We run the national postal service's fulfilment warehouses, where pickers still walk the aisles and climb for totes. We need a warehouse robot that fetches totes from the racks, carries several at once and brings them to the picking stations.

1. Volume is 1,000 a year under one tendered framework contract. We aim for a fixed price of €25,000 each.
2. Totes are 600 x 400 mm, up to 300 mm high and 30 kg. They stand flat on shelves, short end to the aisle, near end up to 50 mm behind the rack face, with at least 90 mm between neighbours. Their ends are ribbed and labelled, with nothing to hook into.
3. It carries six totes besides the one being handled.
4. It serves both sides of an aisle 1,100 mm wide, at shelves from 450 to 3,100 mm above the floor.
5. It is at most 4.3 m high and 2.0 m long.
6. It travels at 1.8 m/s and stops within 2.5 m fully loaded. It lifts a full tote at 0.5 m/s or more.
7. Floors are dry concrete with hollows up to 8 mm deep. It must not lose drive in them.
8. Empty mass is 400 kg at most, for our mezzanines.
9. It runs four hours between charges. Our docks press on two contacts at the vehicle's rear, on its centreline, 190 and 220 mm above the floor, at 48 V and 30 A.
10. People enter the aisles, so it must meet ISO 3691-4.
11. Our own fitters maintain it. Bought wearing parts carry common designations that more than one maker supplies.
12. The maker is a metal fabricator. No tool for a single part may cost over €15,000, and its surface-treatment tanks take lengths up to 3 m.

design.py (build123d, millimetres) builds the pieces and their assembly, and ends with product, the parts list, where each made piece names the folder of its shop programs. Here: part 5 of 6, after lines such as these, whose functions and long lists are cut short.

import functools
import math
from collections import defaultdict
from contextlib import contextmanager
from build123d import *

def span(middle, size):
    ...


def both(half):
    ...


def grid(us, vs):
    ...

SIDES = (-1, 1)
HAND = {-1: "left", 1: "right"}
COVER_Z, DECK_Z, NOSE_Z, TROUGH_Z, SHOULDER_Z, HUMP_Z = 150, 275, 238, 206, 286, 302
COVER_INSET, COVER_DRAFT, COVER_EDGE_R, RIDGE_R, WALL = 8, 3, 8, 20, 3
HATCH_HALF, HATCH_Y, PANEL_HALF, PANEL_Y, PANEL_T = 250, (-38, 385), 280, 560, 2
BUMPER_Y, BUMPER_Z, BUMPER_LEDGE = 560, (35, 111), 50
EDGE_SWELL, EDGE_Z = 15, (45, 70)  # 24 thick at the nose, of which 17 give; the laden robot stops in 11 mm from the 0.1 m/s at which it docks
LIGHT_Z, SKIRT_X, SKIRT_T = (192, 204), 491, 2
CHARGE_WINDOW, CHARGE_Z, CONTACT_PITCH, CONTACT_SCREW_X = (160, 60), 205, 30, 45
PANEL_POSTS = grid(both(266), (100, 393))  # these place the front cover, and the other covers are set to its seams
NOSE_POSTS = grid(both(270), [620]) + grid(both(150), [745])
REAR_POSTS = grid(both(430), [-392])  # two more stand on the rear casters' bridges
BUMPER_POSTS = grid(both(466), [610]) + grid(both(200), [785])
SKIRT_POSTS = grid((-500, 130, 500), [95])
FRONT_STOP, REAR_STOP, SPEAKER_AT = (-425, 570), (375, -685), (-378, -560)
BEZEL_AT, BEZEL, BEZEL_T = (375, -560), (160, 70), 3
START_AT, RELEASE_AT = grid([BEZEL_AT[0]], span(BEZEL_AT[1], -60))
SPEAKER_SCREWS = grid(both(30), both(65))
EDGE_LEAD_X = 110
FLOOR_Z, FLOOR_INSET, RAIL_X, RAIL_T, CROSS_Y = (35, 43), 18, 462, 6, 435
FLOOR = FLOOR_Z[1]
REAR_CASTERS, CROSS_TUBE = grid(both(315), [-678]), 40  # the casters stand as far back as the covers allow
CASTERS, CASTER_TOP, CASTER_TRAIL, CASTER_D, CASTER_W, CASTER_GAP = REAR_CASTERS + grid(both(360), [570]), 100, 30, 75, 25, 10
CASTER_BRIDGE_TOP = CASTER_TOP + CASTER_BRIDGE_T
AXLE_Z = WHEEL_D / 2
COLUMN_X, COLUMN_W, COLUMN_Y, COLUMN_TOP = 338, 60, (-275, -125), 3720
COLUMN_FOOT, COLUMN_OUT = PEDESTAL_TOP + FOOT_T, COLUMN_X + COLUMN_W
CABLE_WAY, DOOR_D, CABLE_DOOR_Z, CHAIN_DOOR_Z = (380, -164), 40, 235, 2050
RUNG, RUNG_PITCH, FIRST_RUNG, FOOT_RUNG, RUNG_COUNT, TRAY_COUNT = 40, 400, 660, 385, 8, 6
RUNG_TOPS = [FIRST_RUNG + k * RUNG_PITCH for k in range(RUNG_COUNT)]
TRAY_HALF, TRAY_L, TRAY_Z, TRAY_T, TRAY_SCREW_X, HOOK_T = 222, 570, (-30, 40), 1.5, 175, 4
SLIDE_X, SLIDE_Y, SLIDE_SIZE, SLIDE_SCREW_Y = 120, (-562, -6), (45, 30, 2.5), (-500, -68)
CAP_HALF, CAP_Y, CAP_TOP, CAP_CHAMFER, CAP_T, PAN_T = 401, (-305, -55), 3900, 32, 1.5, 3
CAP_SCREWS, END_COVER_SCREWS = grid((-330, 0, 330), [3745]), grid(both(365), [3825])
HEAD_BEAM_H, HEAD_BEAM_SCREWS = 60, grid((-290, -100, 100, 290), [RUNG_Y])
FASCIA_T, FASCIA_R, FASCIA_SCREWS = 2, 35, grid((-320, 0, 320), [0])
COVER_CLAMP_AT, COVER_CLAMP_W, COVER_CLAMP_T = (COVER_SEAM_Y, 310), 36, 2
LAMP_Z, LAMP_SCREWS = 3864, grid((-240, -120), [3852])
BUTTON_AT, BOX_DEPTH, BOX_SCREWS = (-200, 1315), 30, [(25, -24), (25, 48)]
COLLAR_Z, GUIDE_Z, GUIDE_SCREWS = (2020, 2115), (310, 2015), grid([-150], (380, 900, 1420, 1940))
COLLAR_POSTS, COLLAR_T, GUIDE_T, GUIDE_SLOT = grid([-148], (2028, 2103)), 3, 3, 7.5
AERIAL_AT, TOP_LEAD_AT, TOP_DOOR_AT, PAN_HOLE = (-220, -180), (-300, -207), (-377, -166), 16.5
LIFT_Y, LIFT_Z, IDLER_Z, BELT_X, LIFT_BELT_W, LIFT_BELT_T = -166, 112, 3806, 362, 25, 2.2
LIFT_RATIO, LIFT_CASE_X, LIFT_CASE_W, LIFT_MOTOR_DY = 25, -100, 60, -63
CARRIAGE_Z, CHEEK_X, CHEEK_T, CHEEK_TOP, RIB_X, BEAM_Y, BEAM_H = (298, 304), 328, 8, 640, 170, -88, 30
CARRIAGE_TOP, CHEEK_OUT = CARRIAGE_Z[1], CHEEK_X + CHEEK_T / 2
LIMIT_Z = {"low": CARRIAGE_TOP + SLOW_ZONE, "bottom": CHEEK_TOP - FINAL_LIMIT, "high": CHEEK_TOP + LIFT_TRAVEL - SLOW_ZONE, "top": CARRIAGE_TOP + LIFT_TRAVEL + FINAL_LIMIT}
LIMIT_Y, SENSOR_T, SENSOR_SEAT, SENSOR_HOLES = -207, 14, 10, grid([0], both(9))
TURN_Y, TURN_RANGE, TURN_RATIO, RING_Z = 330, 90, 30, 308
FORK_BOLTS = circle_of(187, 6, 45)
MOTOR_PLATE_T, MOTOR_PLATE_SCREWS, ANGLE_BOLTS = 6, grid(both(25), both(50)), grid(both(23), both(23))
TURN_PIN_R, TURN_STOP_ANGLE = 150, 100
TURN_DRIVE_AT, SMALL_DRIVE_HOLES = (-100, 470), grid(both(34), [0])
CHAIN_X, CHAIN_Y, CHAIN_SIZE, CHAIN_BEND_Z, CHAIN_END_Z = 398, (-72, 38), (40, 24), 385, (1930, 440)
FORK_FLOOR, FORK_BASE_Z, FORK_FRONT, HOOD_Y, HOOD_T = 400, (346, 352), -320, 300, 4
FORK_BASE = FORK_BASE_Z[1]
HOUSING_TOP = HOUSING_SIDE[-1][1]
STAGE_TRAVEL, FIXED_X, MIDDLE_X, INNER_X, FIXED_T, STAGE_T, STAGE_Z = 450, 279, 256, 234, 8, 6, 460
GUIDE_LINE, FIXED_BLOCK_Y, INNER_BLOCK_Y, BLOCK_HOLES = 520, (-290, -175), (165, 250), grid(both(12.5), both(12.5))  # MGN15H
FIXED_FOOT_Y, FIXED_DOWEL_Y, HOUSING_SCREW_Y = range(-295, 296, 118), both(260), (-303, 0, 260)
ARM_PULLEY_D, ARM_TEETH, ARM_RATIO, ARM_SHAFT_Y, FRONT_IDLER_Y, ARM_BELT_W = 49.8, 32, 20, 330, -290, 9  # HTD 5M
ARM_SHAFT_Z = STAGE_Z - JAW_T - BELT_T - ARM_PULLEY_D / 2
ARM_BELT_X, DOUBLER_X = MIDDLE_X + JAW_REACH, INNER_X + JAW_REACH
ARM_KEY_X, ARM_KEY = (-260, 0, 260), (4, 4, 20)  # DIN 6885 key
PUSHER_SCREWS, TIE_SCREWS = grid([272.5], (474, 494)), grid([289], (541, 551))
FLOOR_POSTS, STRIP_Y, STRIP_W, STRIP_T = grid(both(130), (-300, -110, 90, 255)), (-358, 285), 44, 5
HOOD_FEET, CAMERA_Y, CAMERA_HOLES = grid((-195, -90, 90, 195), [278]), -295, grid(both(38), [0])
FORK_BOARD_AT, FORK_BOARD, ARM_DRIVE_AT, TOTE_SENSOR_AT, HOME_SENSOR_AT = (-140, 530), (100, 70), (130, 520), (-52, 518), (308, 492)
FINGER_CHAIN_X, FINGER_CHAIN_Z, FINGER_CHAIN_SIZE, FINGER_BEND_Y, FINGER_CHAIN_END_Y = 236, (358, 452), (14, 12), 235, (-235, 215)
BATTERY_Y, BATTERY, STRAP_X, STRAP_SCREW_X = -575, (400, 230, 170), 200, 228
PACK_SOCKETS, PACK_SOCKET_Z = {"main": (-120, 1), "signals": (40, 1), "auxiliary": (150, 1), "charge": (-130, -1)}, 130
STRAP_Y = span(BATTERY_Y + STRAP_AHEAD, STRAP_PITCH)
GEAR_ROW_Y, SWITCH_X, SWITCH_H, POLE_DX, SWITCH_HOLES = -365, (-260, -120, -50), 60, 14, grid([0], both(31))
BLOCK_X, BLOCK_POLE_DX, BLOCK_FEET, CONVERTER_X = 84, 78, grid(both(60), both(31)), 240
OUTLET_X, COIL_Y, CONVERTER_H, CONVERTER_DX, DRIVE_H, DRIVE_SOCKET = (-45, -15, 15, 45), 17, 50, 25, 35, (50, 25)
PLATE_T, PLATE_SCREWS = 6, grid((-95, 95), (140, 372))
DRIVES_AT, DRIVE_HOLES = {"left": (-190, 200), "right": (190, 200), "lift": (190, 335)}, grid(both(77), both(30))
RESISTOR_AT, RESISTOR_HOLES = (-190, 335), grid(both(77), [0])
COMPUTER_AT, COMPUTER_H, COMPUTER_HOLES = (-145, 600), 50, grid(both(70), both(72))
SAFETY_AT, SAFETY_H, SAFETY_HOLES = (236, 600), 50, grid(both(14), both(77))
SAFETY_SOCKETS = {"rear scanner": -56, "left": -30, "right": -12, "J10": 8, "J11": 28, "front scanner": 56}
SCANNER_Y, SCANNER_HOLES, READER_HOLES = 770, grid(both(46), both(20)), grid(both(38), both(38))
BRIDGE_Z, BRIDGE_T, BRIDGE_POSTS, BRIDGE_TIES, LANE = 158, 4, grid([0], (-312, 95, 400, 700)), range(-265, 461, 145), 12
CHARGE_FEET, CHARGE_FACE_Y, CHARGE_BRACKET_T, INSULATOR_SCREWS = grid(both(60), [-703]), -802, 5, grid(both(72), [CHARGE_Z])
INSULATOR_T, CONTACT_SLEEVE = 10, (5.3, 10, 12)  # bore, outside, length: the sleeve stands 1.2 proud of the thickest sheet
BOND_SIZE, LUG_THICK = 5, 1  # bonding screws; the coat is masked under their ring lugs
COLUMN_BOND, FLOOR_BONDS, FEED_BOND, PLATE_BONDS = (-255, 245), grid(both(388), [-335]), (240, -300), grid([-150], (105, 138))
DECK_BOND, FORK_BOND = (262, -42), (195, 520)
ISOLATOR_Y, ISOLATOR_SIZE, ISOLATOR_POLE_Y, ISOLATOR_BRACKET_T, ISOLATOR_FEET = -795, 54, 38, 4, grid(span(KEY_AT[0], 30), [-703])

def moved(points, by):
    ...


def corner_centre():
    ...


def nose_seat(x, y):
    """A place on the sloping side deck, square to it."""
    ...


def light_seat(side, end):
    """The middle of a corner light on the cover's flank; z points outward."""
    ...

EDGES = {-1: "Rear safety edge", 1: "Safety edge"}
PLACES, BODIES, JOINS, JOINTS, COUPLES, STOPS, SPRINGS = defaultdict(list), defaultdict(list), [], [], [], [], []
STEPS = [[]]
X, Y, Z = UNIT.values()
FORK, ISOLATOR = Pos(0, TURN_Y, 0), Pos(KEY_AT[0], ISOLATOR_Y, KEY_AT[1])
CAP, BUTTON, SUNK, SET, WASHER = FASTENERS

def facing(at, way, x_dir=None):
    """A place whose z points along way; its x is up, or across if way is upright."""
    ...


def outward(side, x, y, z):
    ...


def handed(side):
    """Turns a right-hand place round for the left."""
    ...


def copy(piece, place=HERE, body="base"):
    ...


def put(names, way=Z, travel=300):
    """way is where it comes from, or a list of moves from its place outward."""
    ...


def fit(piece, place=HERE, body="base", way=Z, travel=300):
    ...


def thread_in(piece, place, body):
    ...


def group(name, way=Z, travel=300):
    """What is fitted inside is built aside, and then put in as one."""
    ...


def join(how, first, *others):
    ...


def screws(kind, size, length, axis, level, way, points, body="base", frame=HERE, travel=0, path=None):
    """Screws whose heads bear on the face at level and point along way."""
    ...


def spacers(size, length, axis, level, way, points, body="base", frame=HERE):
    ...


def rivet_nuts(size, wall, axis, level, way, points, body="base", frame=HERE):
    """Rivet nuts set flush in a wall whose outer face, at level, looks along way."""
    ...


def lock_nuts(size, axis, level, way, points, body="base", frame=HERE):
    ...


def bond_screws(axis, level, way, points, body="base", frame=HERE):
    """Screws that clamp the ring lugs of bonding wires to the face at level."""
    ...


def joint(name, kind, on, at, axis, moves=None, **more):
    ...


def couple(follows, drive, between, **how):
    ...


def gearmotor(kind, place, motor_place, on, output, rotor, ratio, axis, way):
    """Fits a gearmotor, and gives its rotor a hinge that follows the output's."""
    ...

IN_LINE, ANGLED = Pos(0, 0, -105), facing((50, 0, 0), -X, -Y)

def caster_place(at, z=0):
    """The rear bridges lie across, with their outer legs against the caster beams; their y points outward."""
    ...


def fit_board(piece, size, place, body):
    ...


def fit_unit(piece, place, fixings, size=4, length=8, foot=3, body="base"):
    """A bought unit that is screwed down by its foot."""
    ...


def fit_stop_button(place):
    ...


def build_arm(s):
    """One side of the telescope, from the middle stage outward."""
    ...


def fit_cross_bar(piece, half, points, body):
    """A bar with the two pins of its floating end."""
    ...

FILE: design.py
def fit_fork():
    body, spindle = "fork", "arm shaft"
    on_shaft = lambda s, x: FORK * outward(s, x, ARM_SHAFT_Y, ARM_SHAFT_Z)
    on_hood = lambda at, y=HOOD_Y: FORK * facing((at[0], y, at[1]), Y, -X)
    with group("fork unit", Z, 500):
        base = fit("Fork base", FORK, body)
        screws(CAP, 12, 25, "z", FORK_BASE_Z[0], -1, [(0, TURN_PIN_R)], body, FORK)  # its head passes the turn sensor at 2 mm, and meets the hard stops at 93.5 degrees
        lock_nuts(12, "z", FORK_BASE, 1, [(0, TURN_PIN_R)], body, FORK)
        fit("Hood wall", FORK, body)
        screws(BUTTON, 5, 10, "z", FORK_BASE + HOOD_T, 1, HOOD_FEET, body, FORK)
        with group("arm drive", Y):
            fit("Arm shaft", on_shaft(1, 0), spindle)
            fit("Arm key", on_shaft(1, 0), spindle)
            gearmotor("Arm", on_shaft(1, 0), ANGLED, body, spindle, "arm rotor", ARM_RATIO, None, X)
            for s in SIDES:
                fit("Arm key", on_shaft(s, ARM_KEY_X[2]), spindle)
                fit("Arm pulley", on_shaft(s, ARM_BELT_X), spindle, X * s)
                screws(SET, 4, 8, "y", 14, 1, [(0, -12)], spindle, on_shaft(s, ARM_BELT_X))
        screws(BUTTON, 5, 10, "y", HOOD_Y - HOOD_T, -1, moved(ANGLE_BOLTS, (0, ARM_SHAFT_Z)), body, FORK)
        for s in SIDES:
            with group(f"{HAND[s]} arm", X * s, 150):
                build_arm(s)
            join("press", base, *put([copy("Fork pin", FORK * Pos(s * FIXED_X, y, FORK_BASE_Z[0]), body) for y in FIXED_DOWEL_Y], -Z, 30))
            screws(BUTTON, 4, 16, "z", FORK_BASE_Z[0], -1, grid([s * FIXED_X], FIXED_FOOT_Y), body, FORK)
            if s < 0:
                with group("push bar", X):
                    bar = fit_cross_bar("Pusher", INNER_X - STAGE_T / 2, PUSHER_SCREWS, "arms")
                    join("glue", fit("Pusher pad", FORK, "arms", -Y), bar)
                with group("stage tie", X):
                    fit_cross_bar("Tie bar", MIDDLE_X - STAGE_T / 2, TIE_SCREWS, "middle stage")
                screws(BUTTON, 4, 16, "x", s * (INNER_X + STAGE_T / 2), s, PUSHER_SCREWS, "arms", FORK)
                screws(BUTTON, 4, 16, "x", s * (MIDDLE_X + STAGE_T / 2), s, TIE_SCREWS, "middle stage", FORK)
            thread_in("Finger chain", FORK * facing((s * FINGER_CHAIN_X, FINGER_BEND_Y, sum(FINGER_CHAIN_Z) / 2), -Y, X), body)  # it rolls out with the arm; drawn parked
        screws(BUTTON, 3, 10, "z", FORK_BASE_Z[0], -1, grid(both(FINGER_CHAIN_X), span(FINGER_CHAIN_END_Y[0] - 12, 12)), body, FORK)
        fit_unit("Fork camera", FORK * Pos(0, CAMERA_Y, FORK_BASE), CAMERA_HOLES, body=body)
        fit_unit("Small drive", on_hood(ARM_DRIVE_AT), SMALL_DRIVE_HOLES, body=body)
        bond_screws("y", HOOD_Y, 1, [FORK_BOND], body, FORK)
        fit_unit("Tote sensor", on_hood(TOTE_SENSOR_AT), SENSOR_HOLES, 3, 16, 12, body)
        fit_board("Fork board", FORK_BOARD, on_hood(FORK_BOARD_AT, HOOD_Y + 10), body)
    screws(BUTTON, 8, 16, "z", FORK_BASE, 1, FORK_BOLTS, body, FORK)
    spacers(5, 40, "z", FORK_BASE, 1, FLOOR_POSTS, body, FORK)
    joint("telescope", "slide", body, (0, TURN_Y, GUIDE_LINE), -Y, "middle stage", range=[0, STAGE_TRAVEL], after={"lift": FIRST_RUNG - FORK_FLOOR})
    joint("telescope tip", "slide", "middle stage", (0, TURN_Y, GUIDE_LINE), -Y, "arms", range=[0, STAGE_TRAVEL])
    joint(spindle, "hinge", body, on_shaft(1, 0).position, X)
    couple(spindle, "telescope", ["Arm pulley-2", "Belt jaw-4"], belt="Arm belt-2", ratio=360 / (5 * ARM_TEETH))  # the jaw is no wheel, and both belts pull
    couple("telescope tip", "telescope", ["Belt jaw-3", "Doubler idler-4"], belt="Doubler belt-2", ratio=1)  # one strand is anchored, the other pulls the arm, on both sides
    STOPS.extend([{"joint": "telescope", "at": 0, "between": ["Belt jaw-2", "Stage buffer-1"]}, {"joint": "telescope", "at": STAGE_TRAVEL, "between": ["Belt jaw-2", "Stage buffer-2"]}])


def fit_corner_lights(cover, end):
    for s in SIDES:
        out = light_seat(s, end).z_dir
        join("glue", fit("Corner light", facing((s * corner_centre()[0], end * corner_centre()[1], 0), Z, out), way=out, travel=40), cover)


def fit_covers():
    fit("Fork floor", FORK, "fork", [Y * -40, Z * 300])
    put([copy("Slide strip", FORK * Pos(x, 0, 0), "fork") for x in sorted({x for x, _ in FLOOR_POSTS})], Z, 30)
    screws(SUNK, 5, 16, "z", FORK_FLOOR, 1, FLOOR_POSTS, "fork", FORK)
    fit("Fork housing", FORK, "fork")
    screws(WASHER, 4, 12, "z", HOUSING_TOP, 1, grid(both(FIXED_X), HOUSING_SCREW_Y), "fork", FORK)
    for s in SIDES:
        with group(f"{HAND[s]} stop box", X * s, 60):
            fit(f"{HAND[s].capitalize()} button box", outward(s, COLUMN_OUT, *BUTTON_AT))
            fit_stop_button(outward(s, COLUMN_OUT + BOX_DEPTH, *BUTTON_AT))
        screws(CAP, 4, 10, "x", s * (COLUMN_OUT + 6), s, moved(BOX_SCREWS, BUTTON_AT))
    spacers(5, 25, "x", COLUMN_OUT, 1, COLLAR_POSTS)
    fit("Chain collar", way=X)
    screws(WASHER, 5, 10, "x", COLUMN_OUT + 25 + COLLAR_T, 1, COLLAR_POSTS)
    screws(BUTTON, 4, 8, "y", COLUMN_Y[0] - COLLAR_T, -1, grid([COLUMN_X + COLUMN_W / 2], span(sum(COLLAR_Z) / 2, 56)))
    fascia = Pos(0, COLUMN_Y[0], COLUMN_TOP - HEAD_BEAM_H / 2)
    fit("Head fascia", fascia, way=-Y)
    screws(BUTTON, 4, 8, "y", -FASCIA_T, -1, FASCIA_SCREWS, frame=fascia)
    fit("Cap")
    for end, y in zip(SIDES, CAP_Y):
        screws(BUTTON, 4, 12, "y", y, end, CAP_SCREWS)
    for s in SIDES:
        place, fixings = Pos(0, sum(CAP_Y) / 2, 0) * handed(s), [p for p in END_COVER_SCREWS if p[0] * s > 0]
        with group(f"{HAND[s]} cap end", X * s):  # its lamp is plugged in outside the cap
            plate = fit("Cap end", place)
            for end, y in zip(SIDES, CAP_Y):
                rivet_nuts(4, plate, "y", y - end * CAP_T, end, fixings)
            fit("Cap lamp", place, way=X * -s)
            screws(BUTTON, 4, 10, "x", s * CAP_HALF, s, LAMP_SCREWS)
        for end, y in zip(SIDES, CAP_Y):
            screws(BUTTON, 4, 12, "y", y, end, fixings)
    for end in SIDES:
        spacers(6, BUMPER_Z[1] - WALL - FLOOR, "z", FLOOR, 1, BUMPER_POSTS, frame=handed(end))
        shell = fit("Bumper", handed(end), way=Y * end)
        screws(WASHER, 6, 12, "z", BUMPER_Z[1], 1, BUMPER_POSTS, frame=handed(end))
        join("glue", fit(EDGES[end], handed(end), way=Y * end), shell)
    for s in SIDES:
        spacers(5, 25, "x", s * (RAIL_X + RAIL_T / 2), s, SKIRT_POSTS)
        fit("Skirt", Pos(s * SKIRT_X, 0, 0), way=X * s)
        screws(WASHER, 5, 10, "x", s * (SKIRT_X + SKIRT_T / 2), s, SKIRT_POSTS)
    spacers(6, SHOULDER_Z - WALL - FLOOR, "z", FLOOR, 1, REAR_POSTS)
    spacers(6, SHOULDER_Z - WALL - CASTER_BRIDGE_TOP, "z", CASTER_BRIDGE_TOP, 1, REAR_CASTERS)
    with group("rear hood", [Z * 20, Y * -700]):
        fit_corner_lights(fit("Rear cover"), -1)
        fit_stop_button(Pos(*REAR_STOP, SHOULDER_Z))
        fit("Button bezel", Pos(0, 0, SHOULDER_Z))
        fit("Start button", Pos(*START_AT, SHOULDER_Z + BEZEL_T))
        fit("Release button", Pos(*RELEASE_AT, SHOULDER_Z + BEZEL_T))
        put([copy("Panel nut", facing((*at, SHOULDER_Z - WALL), -Z)) for at in (REAR_STOP, START_AT, RELEASE_AT)], -Z, 20)
        fit("Loudspeaker", Pos(*SPEAKER_AT, SHOULDER_Z))
        screws(BUTTON, 4, 8, "z", SHOULDER_Z - WALL, -1, moved(SPEAKER_SCREWS, SPEAKER_AT))
    screws(WASHER, 6, 12, "z", SHOULDER_Z, 1, REAR_POSTS + REAR_CASTERS)
    fit("Cover clamp", way=-X, travel=60)
    fit("Wing screw", outward(-1, COLUMN_OUT + COVER_CLAMP_T, *COVER_CLAMP_AT), way=-X, travel=20)


def fit_front_cover():
    spacers(6, TROUGH_Z - WALL - FLOOR, "z", FLOOR, 1, PANEL_POSTS + NOSE_POSTS)
    fit("Front cover", way=[Z * 20, Y * 1100])
    fit("Deck panel")
    screws(WASHER, 6, 16, "z", TROUGH_Z + PANEL_T, 1, PANEL_POSTS)


def fit_nose_cover():
    with group("nose hood", Y, 450):
        fit_corner_lights(fit("Nose cover"), 1)
        seat = nose_seat(*FRONT_STOP)
        fit_stop_button(seat)
        fit("Panel nut", seat * facing((0, 0, -WALL), -Z), way=-Plane(seat).z_dir, travel=20)
    screws(WASHER, 6, 12, "z", TROUGH_Z, 1, NOSE_POSTS)


def fit_trays():
    for k, top in enumerate(RUNG_TOPS[:TRAY_COUNT], 1):
        place = Pos(0, COLUMN_Y[0], top)
        with group(f"tray {k}", -Y, 150):
            tray = fit("Tray", place)
            for s in SIDES:
                join("weld", fit("Tray hook", place * Pos(s * (TRAY_HALF + HOOK_T / 2), 0, 0), way=X * s), tray)  # TIG welds, which end 30 behind the rung so that the jaws keep their temper
                with group(f"{HAND[s]} rail of tray {k}"):
                    rail = fit("Slide rail", place * Pos(s * SLIDE_X, 0, TRAY_Z[0] + TRAY_T + SLIDE_SIZE[1] / 2))
                    rivet_nuts(5, rail, "z", TRAY_Z[0] + TRAY_T, -1, grid([s * SLIDE_X], SLIDE_SCREW_Y), frame=place)
            screws(BUTTON, 5, 16, "z", TRAY_Z[0], -1, grid(both(SLIDE_X), SLIDE_SCREW_Y), frame=place)
        screws(BUTTON, 6, 20, "y", -TRAY_T, -1, grid(both(TRAY_SCREW_X), [-RUNG / 2]), frame=place, travel=80)


# ============================================================ Wiring
# Rails   48 V 50 A    battery, fuse, isolator, two contactors, distribution block: 20 A to each wheel drive, 25 A to the lift drive, 7.5 A to the fork
#         48 V 7.5 A   the battery's auxiliary outlet, the isolator's second pole, converter
#         24 V 10 A    converter to the control board, 7 A drawn through six blade fuses: computer 3 A, logic and brakes of the base's drives 3 A,
#                      carriage, fork and fingers 3 A, safety controller 3 A, lamps and loudspeaker 2 A, the board and its sensors 2 A
#         STO1, STO2   24 V from two safe outputs of the safety controller: a contactor each, the small drives' safe stop, and the gates of the two switches in series
#                      through which the fork board feeds the fingers' motors from the 24 V rail; their logic stays on
#         MOVE1, MOVE2 two more safe outputs: the safe stop of the wheels and the lift
# Safety  The safety controller alone makes these four. It reads both outputs of both scanners and, on its test pulses TESTA and TESTB, both loops through the four stop buttons,
#         both edges, the slack-belt switches and the contactors' mirror contacts; the boards and the small drives only carry these nets. It picks the scanners' fields from both wheels' speeds,
#         down to a docking field at 0.1 m/s. On a trip the drives brake on a watched ramp, then torque is cut and the brakes close (SS1); off the ramp, at once.
#         It also reads both outputs of six position sensors, each of which is on while it sees metal. Without ARMS (arms drawn in) it drops MOVE, and ARMS itself holds the turn drive's
#         second safe-stop input. Without TURN (fork straight) it allows 0.1 m/s, and without LOW (fork down) 0.5 m/s. LOW without BOTTOM, or HIGH without TOP, is the lift's final limit.
#         While the release button is held, with torque off and at a walking pace, it frees the wheel brakes (FREE); the auxiliary outlet keeps a reserve for this when the pack is flat.
# Frame   FRAME bonds the drive plate, both columns, the carriage, the fork and every motor to the chassis, whose earth brush drains it to the ground. Each screen's drain wire ends on it
#         at both ends. The boards' mounting holes are on FRAME, and GND meets it at one point, on the control board.
# Drivers wheel motors, brakes, encoders: Servo drive-1 and -2 by their motor and feedback leads; lift and braking resistor: Servo drive-3
#         turn motor, brake and encoder: Small drive-1, fed by "Right column" through the lift chain; the turn sensor loops through it
#         arm motor, brake and encoder: Small drive-2, fed by "Slewing loop"; fingers, camera, tote and home sensors: fork board
#         limit sensors: control board J12; cap lamps: J8; lights and loudspeaker: J6 and J7; scans, floor reader and aerial: computer
# Start   the start button wakes the pack by HOLD, which the board then keeps low; the contactors close on a dead main outlet, and the pack precharges the drives through them.
#         The charging contacts are dead until docked. CAN is ended by the fork board and by the switch in the left wheel's drive.
CAN, FRAME = ["+24V", "GND", "CANH", "CANL"], ["FRAME"]
STO, MOVE, ARMS, TURN = [[f"{name}1", f"{name}2"] for name in ("STO", "MOVE", "ARMS", "TURN")]
LIMITS = [[f"{name.upper()}1", f"{name.upper()}2"] for name in LIMIT_Z]
BUS, AUX_BUS, POWER = CAN + STO, ["+24V_AUX"] + CAN[1:] + FRAME, ["+48V", "0V"]
FINGER_BUS = ["FINGERS"] + AUX_BUS
PHASES, FEEDBACK = ["U", "V", "W"] + 2 * FRAME, ["+5V", "GND", "DATA+", "DATA-", "BRAKE+", "BRAKE-"] + FRAME
SCANNER, SPEED = ["+24V_SAFE", "GND", "OSSD1", "OSSD2", "SETA1", "SETA2", "SETB1", "SETB2"], ["A+", "A-", "B+", "B-", "FREE", "GND"] + FRAME
LIGHTS, LAMPS = ["+24V_LAMPS", "LIGHTS"] * 2, ["+24V_LAMPS", "LAMPS"] * 2
# The boards' sockets: place, turn, nets from pin 1
CONTROL_SOCKETS = {"J1": ((-31, -66), 0, ["VIN", "GND"]), "J2": ((-43, -16), 90, ["+24V_PC"] + CAN[1:] + FRAME),
                   "J3": ((25, -67), 0, ["+24V_DRIVES"] + CAN[1:] + MOVE + FRAME), "J4": ((-43, -52), 90, ["+24V_FORK"] + BUS[1:] + FRAME),
                   "J5": ((-6, -67), 0, ["STO1", "GND", "TESTA", "MIRROR1", "STO2", "GND", "MIRROR1", "MIRROR2", "HOLD", "GND", "CANH", "CANL"]),
                   "J6": ((20, 67), 0, ["TESTA", "LOOPA1", "TESTB", "LOOPB1", *LIGHTS, "TESTA", "EDGE1"]),
                   "J7": ((-43, 35), 90, ["LOOPA1", "LOOPA2", "LOOPB1", "LOOPB2", *LIGHTS, "TESTB", "EDGE2", "+24V_LAMPS", "VOICE",
                                          "TESTA", "START", "HOLD", "GND", "TESTB", "RELEASE", "TESTA", "BELT2"]),
                   "J8": ((-20, 67), 0, ["LOOPA2", "LOOPA3", "LOOPB2", "LOOPB3", *LAMPS]),
                   "J9": ((-32, -27), 90, ["LOOPA3", "LOOPA4", "LOOPB3", "LOOPB4"] + ARMS + TURN),
                   "J10": ((43, -26), 90, ["+24V_SAFE"] + BUS[1:] + MOVE + ["TESTA", "TESTB"] + ARMS + TURN),
                   "J11": ((43, 28), 90, ["LOOPA4", "LOOPB4", "EDGE1", "EDGE2", "BELT2", "MIRROR2", "START", "RELEASE"] + sum(LIMITS, [])),
                   "J12": ((-5, 56), 0, [net for pair in LIMITS for net in CAN[:2] + pair])}
FORK_SOCKETS = {"J1": ((-27, 28), 0, BUS + ARMS), "J2": ((31, -28), 0, FINGER_BUS), "J3": ((-31, -28), 0, FINGER_BUS), "J4": ((-12, -28), 0, AUX_BUS),
                "J5": ((29, 28), 0, AUX_BUS[:2] + ["TOTE"] + AUX_BUS[:2] + ARMS)}
BOARDS = {"Control board-1": (CONTROL_SOCKETS, "Control board"), "Fork board-1": (FORK_SOCKETS, "Fork board")}
COLOURS = ["red", "black", "white", "blue", "yellow", "green", "brown", "grey"]
PLUG_LENGTH = {"SB50": 32, "XT90": 20, "XT60": 14, "Powerpole": 16, "XT30": 10, "Mini-Fit": 11, "Micro-Fit": 8, "M8": 30, "M12": 40, "RJ45": 22, "USB-A": 24, "USB-B": 24, "SMA": 14, "ring": 11}
SLEEVED, TWISTED = {"cover": "sleeve"}, {"cover": "twisted"}
SCAN_CABLE = {"kind": "Cat6 cable", "d": 4.8, "from": "computer", "to": "scan", "amps": 0.1}
COAX = {"kind": "coax", "d": 2.8, "amps": 0.1}
HARNESSES, DECK_TIES, DOOR_TIES = [], [], {}


def plug(on, by, at, out, **more):
    return {"on": on, "by": by, "at": list(at), "out": list(out), **more}


def socket(ref, board="Control board-1"):
    return {"board": board, "ref": ref, "keyed": "colour and label"}


def nets_of(ref, first=1, count=None):
    return CONTROL_SOCKETS[ref][2][first - 1:][:count]


def tie(on, at, along, **more):
    return {"tie": on, "at": list(at), "along": list(along), **more}


def breakout(at, along):
    return {"at": list(at), "along": list(along)}


def mount(on, at, along, rise=3, up=Z, body="base", way=None):
    """Sticks a tie mount on a face, and gives the tie that it takes."""
    name = join("glue", fit("Tie mount", facing(at, up, along), body, way or up, 30), on)
    return tie(name, Vector(at) + up * (5 + rise), along)


def lane(number, ys, rise=4):
    """The ties of one lane of the cable bridge, from one y to another; a negative rise is under the bridge."""
    stations = sorted((y for y in BRIDGE_TIES if min(ys) <= y <= max(ys)), reverse=ys[0] > ys[1])
    return [tie("Cable bridge-1", ((number - 5.5) * LANE, y, BRIDGE_Z + BRIDGE_T * (rise > 0) + rise), Y) for y in stations]


def start_of(node):
    """Where a free length begins."""
    if "board" in node:
        sockets_, piece = BOARDS[node["board"]]
        return (PLACES[piece][0] * Pos(*sockets_[node["ref"]][0], 12)).position
    return Vector(node["at"]) + Vector(node.get("out", (0, 0, 0))) * PLUG_LENGTH.get(node.get("by", "-").split()[0], 0)


def colour(net, k):
    return "green-yellow" if net in FRAME else COLOURS[k % len(COLOURS)]


def wires(size, ends, nets, amps, pins=(1, 1)):
    return [[net, f"{ends[0]}.{pins[0] + k}", f"{ends[1]}.{pins[1] + k}", f"{size} {colour(net, pins[0] + k - 1)}", amps * (net not in FRAME)] for k, net in enumerate(nets)]


def cable(kind, d, ends, nets, amps, pins=(1, 1), supply=None):
    """The last net of a screened cable is its screen's drain wire; supply is the size of its first two cores, if they are thicker."""
    cores = [[net, str(pins[0] + k), str(pins[1] + k), colour(net, k), amps * (net not in FRAME)] for k, net in enumerate(nets)]
    if "screened" in kind:
        cores[-1][3] = "screen"
    for core in cores[:2] if supply else ():
        core[3] += f" {supply}"
    return {"kind": kind, "d": d, "from": ends[0], "to": ends[1], "cores": cores}


def bond(on, at, out, face=Z):
    return plug(on, f"ring M{BOND_SIZE}", at, out, row=list(face))


def last_put():
    return STEPS[0][-1]["put"][-1]


def harness(name, ends, runs, wires=(), cables=(), after=None):
    """A run lists ends, holds and the points between them, or is (that list, its options). Each free length is that of the way
    through its points, and a number among them is slack on top."""
    holds, laid = {}, []
    for run in runs:
        items, options = run if isinstance(run, tuple) else (run, {})
        via, way, slack = [], [], 0
        for item in items:
            if isinstance(item, (int, float)):
                slack = item
            elif isinstance(item, (str, dict)):
                key = item if isinstance(item, str) else next((k for k, hold in holds.items() if hold == item), f"hold{len(holds) + 1}")
                way.append(start_of(ends[key] if key in ends else holds.setdefault(key, item)))
                if via:
                    via += [math.ceil(sum((b - a).length for a, b in zip(way, way[1:])) + slack)] + [list(p) for p in way[1:-1]]
                via.append(key)
                way, slack = way[-1:], 0
            else:
                way.append(Vector(item))
        laid.append({"via": via, **options})
    HARNESSES.append({"name": name, "after": after or last_put(), "ends": ends, "holds": holds, "runs": laid, "wires": list(wires), "cables": list(cables)})


def pack_plug(which, by):
    x, end = PACK_SOCKETS[which]
    return plug("Battery-1", by, (x, BATTERY_Y + end * (BATTERY[1] / 2 + 3), FLOOR + PACK_SOCKET_Z), Y * end, row=list(X))


def outlet(k, by="XT90"):
    return plug("Distribution block-1", by, (BLOCK_X + OUTLET_X[k], GEAR_ROW_Y, FLOOR + SWITCH_H + 3), Z, row=list(Y), keyed="label")


def drive_plug(axis, by, column, row):
    x, y = DRIVES_AT[axis]
    at = (x + column * DRIVE_SOCKET[0], y + row * DRIVE_SOCKET[1], FLOOR + PLATE_T + DRIVE_H + 3)
    return plug(f"Servo drive-{list(DRIVES_AT).index(axis) + 1}", by, at, Z, row=list(X), keyed="colour and label")


def safety_plug(which, by):
    return plug("Safety controller-1", by, (SAFETY_AT[0], SAFETY_AT[1] + SAFETY_SOCKETS[which], FLOOR + SAFETY_H + 3), Z, row=list(X), keyed="colour and label")


def over(node, z):
    """The point above an end, at that height."""
    return (*tuple(start_of(node))[:2], z)


def wire_supply():
    top, y = FLOOR + SWITCH_H, GEAR_ROW_Y
    harness("Battery lead", {"pack": pack_plug("main", "SB50"), "plus": plug("Main fuse-1", "ring M6", (SWITCH_X[0] - POLE_DX, y, top), -X, row=list(Z)),
                             "minus": plug("Distribution block-1", "ring M6", (BLOCK_X + BLOCK_POLE_DX, y, top), -Y, row=list(Z))},
            [["pack", (-130, -392, 173), (-300, -380, 165), (-330, y, 135), (-310, y, 108), "plus"], ["pack", (-110, -392, 173), (110, -410, 150), (162, -430, 135), (162, -405, 108), "minus"]],
            wires("16 mm2", ("pack", "plus"), POWER[:1], 50) + wires("16 mm2", ("pack", "minus"), POWER[1:], 50, (2, 1)))
    (low, high), seat = span(CHARGE_Z, CONTACT_PITCH), CHARGE_FACE_Y - INSULATOR_T + CONTACT_SLEEVE[2]
    harness("Charge lead", {"pack": pack_plug("charge", "SB50"), "plus": plug("Contact sleeve-2", "ring M5", (0, seat, high), Z, row=list(Y)),
                            "minus": plug("Contact sleeve-1", "ring M5", (0, seat, low), -X, row=list(Y))},
            [["pack", (-130, -755, 185), (-85, -765, 245), (-30, -785, 275), (0, -795, 258), "plus"], ["pack", (-122, -752, 176), (-80, -772, 188), (-45, -782, 190), "minus"]],
            wires("6 mm2", ("pack", "plus"), ["CHARGE"], 30) + wires("6 mm2", ("pack", "minus"), POWER[1:], 30, (2, 1)))
    inlet, out = [plug("Converter-1", by, (CONVERTER_X + dx, y, FLOOR + CONVERTER_H + 3), Z, row=list(Y)) for by, dx in zip(("XT30", "Mini-Fit 2"), both(CONVERTER_DX))]
    on_switch = lambda by, at, row: plug("Isolator-1", by, (ISOLATOR * Pos(at)).position, Y, row=list(row))
    first, second = [mount("Battery-1", (*at, FLOOR + BATTERY[2]), X, 7) for at in ((-110, -540), (70, -590))]
    feed, back = [on_switch("ring M6", (dx, ISOLATOR_POLE_Y, ISOLATOR_SIZE / 2), Z) for dx in both(POLE_DX)]
    harness("Isolator lead", {"fuse": plug("Main fuse-1", "ring M6", (SWITCH_X[0] + POLE_DX, y, top), -Y, row=list(Z)), "feed": feed, "back": back,
                              "contactor": plug("Contactor-1", "ring M6", (SWITCH_X[1] - POLE_DX, y, top), -X, row=list(Z))},
            [["fuse", (-246, -410, 112), (-235, -435, 160), (-205, -460, 228), (-165, -530, 228), first], ["contactor", (-175, -370, 110), (-190, -410, 150), (-180, -455, 228), (-155, -525, 228), first],
             [first, (-60, -545, 226), (20, -585, 226), second], [second, (120, -605, 228), (139, -670, 238), "feed"], [second, (135, -600, 228), (167, -670, 238), "back"]],
            wires("16 mm2", ("fuse", "feed"), POWER[:1], 50) + wires("16 mm2", ("back", "contactor"), POWER[:1], 50))
    first, second = [mount("Battery clamp-2", (STRAP_X - 17, along, FLOOR + BATTERY[2] + 3), -Y) for along in STRAP_Y[::-1]]
    harness("Auxiliary lead", {"pack": pack_plug("auxiliary", "XT30"), "switch": on_switch("Mini-Fit 2", (15, ISOLATOR_SIZE, 15), X), "in": inlet},
            [["pack", (155, -425, 185), (178, -440, 222), first, 2, second, (180, -680, 223), 3, "switch"], ["in", over(inlet, 170), (192, -430, 222), first]],
            wires("AWG18", ("pack", "switch"), POWER[:1], 3.8) + wires("AWG18", ("switch", "in"), POWER[:1], 3.8, (2, 1)) + wires("AWG18", ("pack", "in"), POWER[1:], 3.8, (2, 2)))
    harness("Logic supply", {"out": out, "board": socket("J1")}, [(["out", over(out, 185), (20, -340, 205), *lane(5, (-270, 460), 3), (20, 505, 182), over(socket("J1"), 160), "board"], TWISTED)],
            wires("AWG16", ("out", "board"), nets_of("J1"), 7))
    ties = lane(4, (460, -270), 4)
    coils = {f"coil{k}": plug(f"Contactor-{k}", "Micro-Fit 2x2", (x, y + COIL_Y, top + 3), Z, row=list(X), keyed="label") for k, x in enumerate(SWITCH_X[1:], 1)}
    harness("Switchgear signals", {"board": socket("J5"), "pack": pack_plug("signals", "Micro-Fit 2x2"), **coils},
            [(["board", over(socket("J5"), 170), (5, 520, 190), *ties], TWISTED), ([ties[-1], (-15, -350, 190), (40, -420, 185), "pack"], TWISTED)]
            + [([ties[-1], (-20, -335, 172), (-30, -360, 165), over(end, 150), key], TWISTED) for key, end in coils.items()],
            wires("AWG24", ("board", "coil1"), nets_of("J5", 1, 4), 0.2) + wires("AWG24", ("board", "coil2"), nets_of("J5", 5, 4), 0.2, (5, 1)) + wires("AWG24", ("board", "pack"), nets_of("J5", 9), 0.1, (9, 1)))
    for k, (axis, number, last, column, size, amps) in enumerate((("left", 1, 170, 1, "AWG12", 17), ("lift", 8, 315, -1, "AWG10", 23), ("right", 10, 170, -1, "AWG12", 17))):
        end, ties = drive_plug(axis, "XT90", column, 1), lane(number, (-270, last))
        x = ties[0]["at"][0]
        harness(f"{axis.capitalize()} drive feed", {"block": outlet(k), "drive": end},
                [["block", over(outlet(k), 165), (x, -325, 182), *ties, (1.1 * x, last + 35, 175), over(end, 165), "drive"]], wires(size, ("block", "drive"), POWER, amps))


def under_bridge(y):
    return mount("Drive plate-1", (0, y, FLOOR + PLATE_T), -X, way=[Z * 20, X * 7 * LANE, Z * 250])


def wire_drives():
    def motor_leads(axis, motor, at, out, encoder_at, side, column, ways):
        ends = {"motor": plug(motor, "lead", at, out), "encoder": plug(motor, "lead", encoder_at, Y),
                "power": drive_plug(axis, "Powerpole 5", column, -1), "feedback": drive_plug(axis, "Micro-Fit 2x4", column + side, -1)}
        leads = (("motor", ("motor", "power"), "4x4 screened robot cable", 11.9, PHASES, 22), ("feedback", ("encoder", "feedback"), "6x0.25 screened robot cable", 5.5, FEEDBACK, 0.5))
        for (name, pair, kind, d, nets, amps), way in zip(leads, ways):
            harness(f"{axis.capitalize()} {name} lead", {key: ends[key] for key in pair}, [[pair[0], *way, over(ends[pair[1]], 145), pair[1]]], cables=[cable(kind, d, pair, nets, amps)])

    for k, s in enumerate(SIDES, 1):
        motor_leads(HAND[s], f"Wheel motor-{k}", (s * 80, 12, AXLE_Z + 46), Y, (s * 100, 12, AXLE_Z + 46), s, -s,
                    ([(s * 84, 70, 158), (s * 108, 130, 180)], [(s * 130, 90, 160), (s * 175, 150, 165)]))
    y, z = LIFT_Y + LIFT_MOTOR_DY, LIFT_Z + 46
    motor_leads("lift", "Lift motor-1", (141, y, z + 1), -X, (172, y + 12, z), 1, 0,
                ([(95, -220, 168), (55, -180, 180), *lane(9, (-120, 170), 6.5), (60, 240, 186), (140, 295, 182)],
                 [(168, -165, 175), (105, -170, 200), (25, -160, 192), *lane(6, (-120, 170), 4.5), (25, 235, 190), (190, 290, 165)]))
    feet = [bond(on, (*at, z), X) for on, at, z in zip(("Floor plate-1", "Drive plate-1"), PLATE_BONDS, (FLOOR, FLOOR + PLATE_T))]
    harness("Drive plate bond", dict(zip("ab", feet)), [["a", *[start_of(foot) + X * 22 + Z * 5 for foot in feet], "b"]], wires("4 mm2", "ab", FRAME, 0))
    stations = [(socket("J3"), drive_plug("lift", "Micro-Fit 2x4", 0, 1), []), (drive_plug("lift", "Micro-Fit 2x4", 1, 1), drive_plug("right", "Micro-Fit 2x4", 1, 1), [(275, 290, 150)]),
                (drive_plug("right", "Micro-Fit 2x4", 0, 1), drive_plug("left", "Micro-Fit 2x4", 0, 1), [(100, 265, 120), under_bridge(265), (-100, 265, 120)])]
    for k, (first, second, between) in enumerate(stations, 1):
        harness(f"Drive bus {k}", {"a": first, "b": second}, [["a", over(first, 135), *between, over(second, 135), "b"]], cables=[cable("6x0.25 screened cable", 5.5, "ab", nets_of("J3"), 1.8)])
    chopper = drive_plug("lift", "XT30", -1, -1)
    harness("Resistor lead", {"drive": chopper, "resistor": plug("Brake resistor-1", "lead", (RESISTOR_AT[0] + 70, RESISTOR_AT[1], FLOOR + PLATE_T + 14), X)},
            [["drive", over(chopper, 115), (100, 320, 110), under_bridge(RESISTOR_AT[1]), 2, "resistor"]], wires("AWG16 silicone", ("drive", "resistor"), ["+48V", "CHOPPER"], 6))


def wire_computer():
    top = FLOOR + COMPUTER_H
    port, usb = plug("Computer-1", "Micro-Fit 2x3", (-80, 625, top), Z), plug("Computer-1", "USB-A", (-80, 555, top), Z)
    harness("Computer lead", {"board": socket("J2"), "computer": port}, [["board", over(socket("J2"), 120), over(port, 135), "computer"]],
            cables=[cable("4x0.34 screened cable", 5, ("board", "computer"), nets_of("J2"), 1.5)])
    harness("Floor reader lead", {"reader": plug("Floor reader-1", "USB-B", (18, 31, 120), Y), "computer": usb}, [["reader", (18, 100, 125), *lane(7, (170, 460), -2.5), (10, 520, 150), over(usb, 150), "computer"]],
            cables=[{"kind": "USB cable", "d": 4, "from": "reader", "to": "computer", "amps": 0.8}])


def wire_safety():
    for name, ref, by, size, amps in (("Safety supply", "J10", "Micro-Fit 2x7", "AWG22", 1), ("Safety inputs", "J11", "Micro-Fit 2x8", "AWG24", 0.1)):
        ends = {"board": socket(ref), "guard": safety_plug(ref, by)}
        harness(name, ends, [(["board", over(ends["board"], 125), over(ends["guard"], 125), "guard"], TWISTED)], wires(size, tuple(ends), nets_of(ref), amps))
    for s, x, onward in ((-1, 85, [(75, 400, 90), (60, 300, 62), under_bridge(290), (-120, 280, 135), (-230, 255, 150)]), (1, 294, [(296, 380, 115), (296, 240, 125), (270, 180, 150)])):
        ends = {"guard": safety_plug(HAND[s], "Micro-Fit 2x4"), "drive": drive_plug(HAND[s], "Micro-Fit 2x4", s, -1)}
        on_tube = mount("Cross tube-2", (x, CROSS_Y, FLOOR + CROSS_TUBE), -Y)
        harness(f"{HAND[s].capitalize()} speed lead", ends, [["guard", over(ends["guard"], 140), (SAFETY_AT[0] + 35 * s, 545, 160), (x, 490, 105), on_tube, *onward, over(ends["drive"], 130), "drive"]],
                cables=[cable("6x0.25 screened cable", 5.5, tuple(ends), SPEED, 0.5)])
    guard, scan = scanner_plugs(1)
    ends = {"guard": safety_plug("front scanner", "M12 8"), "scanner": guard}
    harness("Front scanner lead", ends, [["guard", over(ends["guard"], 165), (215, 700, 175), (175, 745, 105), (125, 770, 85), "scanner"]], cables=[scanner_cable()])
    harness("Front scan lead", {"computer": plug("Computer-1", "RJ45", (COMPUTER_AT[0], COMPUTER_AT[1] + 65, FLOOR + 22), Y), "scan": scan},
            [["computer", (-145, 735, 70), (-125, 768, 82), "scan"]], cables=[SCAN_CABLE])


def scanner_plugs(end):
    """A scanner's safety lead and its scan lead leave on opposite sides."""
    return [plug(f"Scanner-{SIDES.index(end) + 1}", by, (s * 39, end * SCANNER_Y, 85), X * s) for by, s in (("M12 8", end), ("M12 4", -end))]


def scanner_cable():
    return cable("8x0.14 cable", 4.9, ("guard", "scanner"), SCANNER, 0.2)

def end_fittings(end):
    """The safety edge and the two lights of one end of the base, and the wires from the board to these and to the buttons."""
    lights = {HAND[s]: light_seat(s, end) for s in SIDES}
    ends = {"edge": plug(f"{EDGES[end]}-1", "JST PH 2", (end * EDGE_LEAD_X, end * 824.7, sum(EDGE_Z) / 2), Y * -end),
            **{key: plug(f"Corner light-{n}", "JST PH 2", seat.origin, -seat.z_dir) for n, (key, seat) in enumerate(lights.items(), 2 - end)}}
    ref = "J6" if end > 0 else "J7"
    groups = (("stop", 1, 4), ("left", 5, 2), ("right", 7, 2), ("edge", 9, 2)) + (("voice", 11, 2), ("start", 13, 4), ("release", 17, 2), ("left belt", 19, 1), ("right belt", 20, 1)) * (end < 0)
    return {"board": socket(ref), **ends}, [w for key, pin, count in groups for w in wires("AWG24", ("board", key), nets_of(ref, pin, count), 0.2, (pin, 1))]


def bridge_mount(k, aside=0):
    """A tie on a caster's bridge, so far along it from its middle."""
    at = CASTERS[k - 1]
    return mount(f"Caster bridge-{k}", (caster_place(at, CASTER_BRIDGE_TOP) * Pos(0, aside)).position, Y * math.copysign(1, at[1]), 4)


def wire_front():
    """The leads to the nose cover are long enough to be unplugged with it drawn 200 mm off."""
    ends, cores = end_fittings(1)
    seat = Plane(nose_seat(*FRONT_STOP))
    ends["stop"] = plug("Stop collar-1", "Micro-Fit 2x2", seat.origin - seat.z_dir * 16, -seat.z_dir)
    left, middle, nose = bridge_mount(3), mount("Cable bridge-1", (0, 670, BRIDGE_Z + BRIDGE_T), -X), mount("Floor plate-1", (EDGE_LEAD_X + 10, 720, FLOOR), Y)
    right, rise = mount("Floor plate-1", (240, 705, FLOOR), X), over(ends["board"], 120)
    to_light = {s: [mount("Floor plate-1", (s * 385, 680, FLOOR), X * s), (s * 425, 675, 70), (s * 385, 675, 140), (s * 390, 640, 185), (s * 425, 665, 198), 40, HAND[s]] for s in SIDES}
    harness("Front end", ends, [(["board", rise, (80, 670, 172), middle, (-250, 560, 165), (-350, 520, 125), left], SLEEVED),
                                ([left, (-360, 630, 125), (-410, 640, 160), (-450, 600, 175), over(ends["stop"], 190), 25, "stop"], SLEEVED),
                                [left, (-345, 650, 118), (-335, 675, 85), (-355, 680, 52), *to_light[-1]], ["board", rise, (175, 690, 110), (205, 705, 58), right, 3, *to_light[1]],
                                ["board", rise, (135, 688, 110), (122, 695, 60), nose, (115, 770, 55), 50, "edge"]], cores)


def wire_rear():
    """The leads to the rear cover hang in loops: with the cover drawn back over the bumper, a hand reaches their plugs from below."""
    ends, cores = end_fittings(-1)
    under = SHOULDER_Z - 16
    ends["scanner"], ends["scan"] = scanner_plugs(-1)
    ends.update(stop=plug("Stop collar-4", "Micro-Fit 2x2", (*REAR_STOP, under), -Z, keyed="colour"), start=plug("Start button-1", "Micro-Fit 2x2", (*START_AT, under + BEZEL_T), -Z, keyed="colour"),
                release=plug("Release button-1", "Micro-Fit 2", (*RELEASE_AT, under + BEZEL_T), -Z), voice=plug("Loudspeaker-1", "Micro-Fit 2", (*SPEAKER_AT, SHOULDER_Z - 28), -Z),
                guard=safety_plug("rear scanner", "M12 8"), computer=plug("Computer-1", "RJ45", (-72, 590, FLOOR + COMPUTER_H), Z))
    ties, tail = lane(3, (460, -270), 7), mount("Floor plate-1", (-180, -735, FLOOR), X)
    inner, outer = [[bridge_mount(k, aside) for k in (1, 2)] for aside in both(58)]
    fork = breakout((-25, -385, 150), -Y)
    runs = [(["board", over(ends["board"], 165), (0, 590, 178), ties[0]], SLEEVED), ["guard", over(ends["guard"], 170), (150, 515, 192), (0, 520, 190), ties[0]],
            ["computer", over(ends["computer"], 165), (-50, 540, 182), ties[0]], ([*ties, (-28, -335, 168), fork], {"cover": "ties"})]
    for k, (s, lead) in enumerate(zip(SIDES, ("scanner", "scan"))):
        ends[f"{HAND[s]} belt"] = plug(f"Slack switch-{k + 1}", "lead", (s * BELT_X, LIFT_Y - 15, FLOOR + 4), -Y)
        tube, floor = mount("Cross tube-1", (s * 280, -CROSS_Y, FLOOR + CROSS_TUBE), X * s, 5), mount("Floor plate-1", (s * BELT_X, -345, FLOOR), Y)
        runs += [([fork, (s * 40 - 15, -432, 115), (s * 150, -442, 92), tube], SLEEVED), [tube, (s * 345, -425, 92), (s * BELT_X, -390, 60), floor, 3, f"{HAND[s]} belt"],
                 ([tube, (s * 345, -450, 95), (s * 369, -540, 115), outer[k]], SLEEVED), [outer[k], (s * 400, -715, 125), (s * 440, -680, 135), (s * 445, -625, 170), (s * 425, -660, 198), 15, HAND[s]],
                 [tube, (s * 330, -460, 95), (s * 300, -540, 110), (s * 262, -630, 118), inner[k]], [inner[k], (s * 250, -738, 118), (s * 200, -752, 100), (s * 130, -770, 85), lead]]
    left, right = outer
    harness("Rear end", ends, runs + [[left, (-385, -710, 135), (-430, -680, 170), (-420, -590, 185), over(ends["voice"], 205), 30, "voice"],
                                      ([right, (390, -705, 125), (440, -670, 150), (430, -570, 180), over(ends["start"], 215), 10, "start"], SLEEVED),
                                      [right, (385, -710, 135), (425, -680, 165), (410, -620, 185), over(ends["release"], 215), 50, "release"],
                                      ([right, (365, -715, 130), (345, -725, 165), (345, -630, 165), (385, -620, 175), over(ends["stop"], 220), 10, "stop"], SLEEVED),
                                      [inner[0], (-248, -736, 120), (-215, -740, 92), tail, (-120, -755, 55), 50, "edge"]],
            cores + wires("AWG24", ("left belt", "right belt"), ["BELT1"], 0.2, (2, 2)), [scanner_cable(), SCAN_CABLE])


def mast_plugs(s, key, by, z):
    """The two halves of a plug pair at a column's foot, where the mast parts from the base."""
    hand, at = HAND[s].capitalize(), [s * 215, -329, z]
    return [{"by": by, "at": at, "out": list(X * way), "row": list(Y), "mates": f"{hand} {other}.{key}", "after": MAST_TIES[1]["tie"]} for way, other in ((-s, "column"), (s, "mast feed"))]


def to_the_mast(s, ties):
    return [ties[-1], (ties[-1]["at"][0], -315, 185), (s * 100, -335, 195), (s * 160, -330, 170)]


def up_the_column(s, top):
    """The way round the mast's foot and through the door, the spur to the stop button, the way on upward, and the button."""
    middle, head = [(s * CABLE_WAY[0], CABLE_WAY[1], z) for z in (BUTTON_AT[1] - 80, top)]
    branch = breakout(middle, Z)
    trunk = [MAST_TIES[s], (s * 400, -345, 185), (s * 440, -300, 205), (s * 440, -195, 208), (s * (COLUMN_OUT - 3), CABLE_WAY[1], CABLE_DOOR_Z - 8), -12, DOOR_TIES[s], 1, branch]
    button = plug(f"Stop collar-{SIDES.index(s) + 2}", "spring", (s * (COLUMN_OUT + BOX_DEPTH - 16), *BUTTON_AT), X * -s, row=list(Z), pitch=4)
    return trunk, [branch, (s * 384, -174, BUTTON_AT[1]), (s * 404, -176, BUTTON_AT[1]), (s * 404, *BUTTON_AT), 40, "stop"], [branch, head], button


def wire_mast_bonds():
    for s, at in zip(SIDES, FLOOR_BONDS):
        hand = HAND[s].capitalize()
        ends = {"floor": bond("Floor plate-1", (*at, FLOOR), -Y), "column": bond(f"{hand} column-1", (s * COLUMN_X, *COLUMN_BOND), -Y, X * -s)}
        harness(f"{hand} column bond", ends, [["floor", (at[0], -372, 58), (s * 372, -372, 165), (s * 345, -335, 228), (s * 335, -290, 245), "column"]], wires("4 mm2", tuple(ends), FRAME, 0))


def wire_left_column():
    ties, pan = lane(2, (460, -270), 5.5), COLUMN_TOP + PAN_T
    trunk, spur, head, button = up_the_column(-1, COLUMN_TOP - 60)
    near, far = mount("Head pan-1", (-300, LIFT_Y, pan), X), mount("Head pan-1", (250, LIFT_Y, pan), X)
    low, bottom, high, top = [mount("Left column-1", (-COLUMN_X, LIMIT_Y - 10, z - reach), Z * math.copysign(1, reach), 3, X) for z, reach in zip(LIMIT_Z.values(), (110, 70, -110, -70))]
    later = {"after": last_put()}
    for hold in (near, far, low, bottom, high, top):
        hold.update(later)
    past = lambda name: (6 - COLUMN_X, LIMIT_Y - 15, LIMIT_Z[name])
    pair, coax = mast_plugs(-1, "foot", "Micro-Fit 2x12", 160), mast_plugs(-1, "coax", "SMA", 178)
    feed = {"board": socket("J8"), "limits": socket("J12"), "radio": plug("Computer-1", "SMA", (-100, 590, FLOOR + COMPUTER_H), Z), "foot": pair[0], "coax": coax[0]}
    harness("Left mast feed", feed, [(["board", over(feed["board"], 175), (-10, 630, 185), *ties], SLEEVED), (["limits", over(feed["limits"], 175), (-5, 615, 188), ties[0]], SLEEVED),
                                     ["radio", over(feed["radio"], 165), (-45, 520, 175), ties[0]], ([*to_the_mast(-1, ties), "foot"], SLEEVED), [*to_the_mast(-1, ties), "coax"]],
            wires("AWG24", ("board", "foot"), nets_of("J8"), 0.15) + wires("AWG24", ("limits", "foot"), nets_of("J12"), 0.05, (1, 9)), [{**COAX, "from": "radio", "to": "coax"}], after=MAST_TIES[1]["tie"])
    ends = {"foot": pair[1], "coax": coax[1], "stop": button,
            "aerial": plug("Aerial-1", "SMA", (*AERIAL_AT, COLUMN_TOP + 12), Z, **later),
            **{name: plug(f"Limit sensor-{k}", "JST PH 4", (5 - COLUMN_X, LIMIT_Y, z + 15 * way), Z * way, row=list(Y), keyed="label", **later)
               for k, ((name, z), way) in enumerate(zip(LIMIT_Z.items(), (-1, -1, 1, 1)), 1)},
            **{HAND[s]: plug(f"Cap lamp-{k}", "JST XH 2", (s * 365, -235, 3880), X * -s) for k, s in enumerate(SIDES, 1)}}
    harness("Left column", ends,
            [(["foot", 2, *trunk], SLEEVED), ["coax", 3, MAST_TIES[-1]], spur,
             ([MAST_TIES[-1], (-325, -305, 215), (-322, -215, 225), (-330, -217, 270), low], SLEEVED), [low, 1, "low"], [low, past("low"), bottom, 1, "bottom"], [high, past("high"), top, 1, "top"],
             ([*head, -5, (*TOP_DOOR_AT, COLUMN_TOP - 10), (-375, LIFT_Y, pan + 5), (-358, LIFT_Y, pan + 19), near], SLEEVED),
             ([near, (-275, -185, pan + 15), (*TOP_LEAD_AT, pan + 12), (*TOP_LEAD_AT, COLUMN_TOP - 8), (-328, -217, COLUMN_TOP - 50), high], SLEEVED), [high, 1, "high"],
             [near, (-265, -168, pan + 25), (-250, -175, pan + 55), over(ends["aerial"], pan + 55), "aerial"], [near, (-265, -200, pan + 50), (-320, -235, 3870), 110, "left"],
             [near, (-220, -140, pan + 4), far, (310, -200, pan + 30), (320, -235, 3870), 110, "right"]],
            [w for key, pin, count in (("stop", 1, 4), ("left", 5, 2), ("right", 7, 2)) for w in wires("AWG24", ("foot", key), nets_of("J8", pin, count), 0.15, (pin, 1))]
            + [w for k, key in enumerate(LIMIT_Z) for w in wires("AWG24", ("foot", key), nets_of("J12", 1 + 4 * k, 4), 0.05, (9 + 4 * k, 1))],
            [{**COAX, "from": "coax", "to": "aerial"}], after=f"Grommet {DOOR_D}-1")  # drawn in while the column lies on the bench


def turn_drive_plug(by, dy, end, **more):
    return plug("Small drive-1", by, (CHEEK_OUT - CHEEK_T - 14, TURN_DRIVE_AT[0] + dy, TURN_DRIVE_AT[1] + 45 * end), Z * end, row=list(Y), keyed="label", **more)


def wire_right_column():
    ties, later = lane(7, (460, -270), 6), {"after": last_put()}
    trunk, spur, head, button = up_the_column(1, CHAIN_DOOR_Z - 90)
    fixed, moving = [tie(on, (CHAIN_X, y, z + 52), -Z, **later) for on, y, z in zip(("Lift chain-1", "Lift chain end-1"), CHAIN_Y, CHAIN_END_Z)]
    radius = (CHAIN_Y[1] - CHAIN_Y[0]) / 2
    in_chain = sum(CHAIN_END_Z) + 2 * (52 - CHAIN_BEND_Z) + math.pi * radius - math.dist(fixed["at"], moving["at"])
    pair = mast_plugs(1, "foot", "Mini-Fit 2x9", 160)
    feed = {"bus": socket("J4"), "loop": socket("J9"), "block": outlet(3, "XT60"), "floor": bond("Floor plate-1", (*FEED_BOND, FLOOR), -X), "foot": pair[0]}
    bus = cable("6x0.25 screened chain cable", 6.5, ("foot", "drive"), nets_of("J4"), 2, (4, 4), supply="0.5 mm2")
    harness("Right mast feed", feed,
            [(["bus", over(feed["bus"], 165), (40, 530, 180), *ties[:-1], *to_the_mast(1, ties), "foot"], {"cover": "ties"}), (["loop", over(feed["loop"], 170), (30, 545, 182), ties[0]], TWISTED),
             ["block", over(feed["block"], 150), (165, -335, 160), "foot"], ["floor", (200, -300, 52), (165, -308, 110), (170, -320, 152), "foot"]],
            wires("AWG24", ("loop", "foot"), nets_of("J9"), 0.1, (1, 11)) + wires("AWG18", ("floor", "foot"), FRAME, 0, (1, 3)),
            [cable("2x1.0 chain cable", 6, ("block", "foot"), POWER, 6), cable("6x0.34 screened cable", 6, ("bus", "foot"), nets_of("J4"), 2, (1, 4))], after=MAST_TIES[1]["tie"])
    ends = {"foot": pair[1], "stop": button, "drive": turn_drive_plug("Mini-Fit 2x7", 12, 1, fitted_in_place=True, **later)}
    harness("Right column", ends,
            [(["foot", 2, *trunk], {"cover": "ties"}), spur,
             [*head, -31, (376, -172, CHAIN_DOOR_Z - 45), (396, -166, CHAIN_DOOR_Z + 5), (413, -130, CHAIN_DOOR_Z + 25), (408, -80, CHAIN_DOOR_Z - 10), fixed], ([fixed, in_chain, moving], {"chain": True}),
             [moving, (395, 35, 540), (370, 10, 590), (325, -35, 600), over(ends["drive"], 580), "drive"]],
            wires("AWG24", ("foot", "stop"), nets_of("J9", 1, 4), 0.1, (11, 1)),
            [cable("3x1.0 chain cable", 6.3, ("foot", "drive"), POWER + FRAME, 6), bus, cable("4x0.14 chain cable", 4, ("foot", "drive"), ARMS + TURN, 0.05, (15, 11))],
            after=f"Grommet {DOOR_D}-3")


def small_motor_leads(name, motor, drive, way):
    harness(name, {"motor": motor, "drive": drive}, [["motor", *way, "drive"]],
            cables=[cable("4x0.75 screened cable", 6.9, ("motor", "drive"), PHASES, 6), cable("6x0.25 screened cable", 5.5, ("motor", "drive"), FEEDBACK, 0.4, (6, 6))])


def in_fork(x, y, z):
    return (x, TURN_Y + y, z)


def arm_drive_plug(by, dx, dz, **more):
    return plug("Small drive-2", by, in_fork(ARM_DRIVE_AT[0] + dx, HOOD_Y + 26, ARM_DRIVE_AT[1] + dz), Y, row=list(Z), keyed="label", **more)
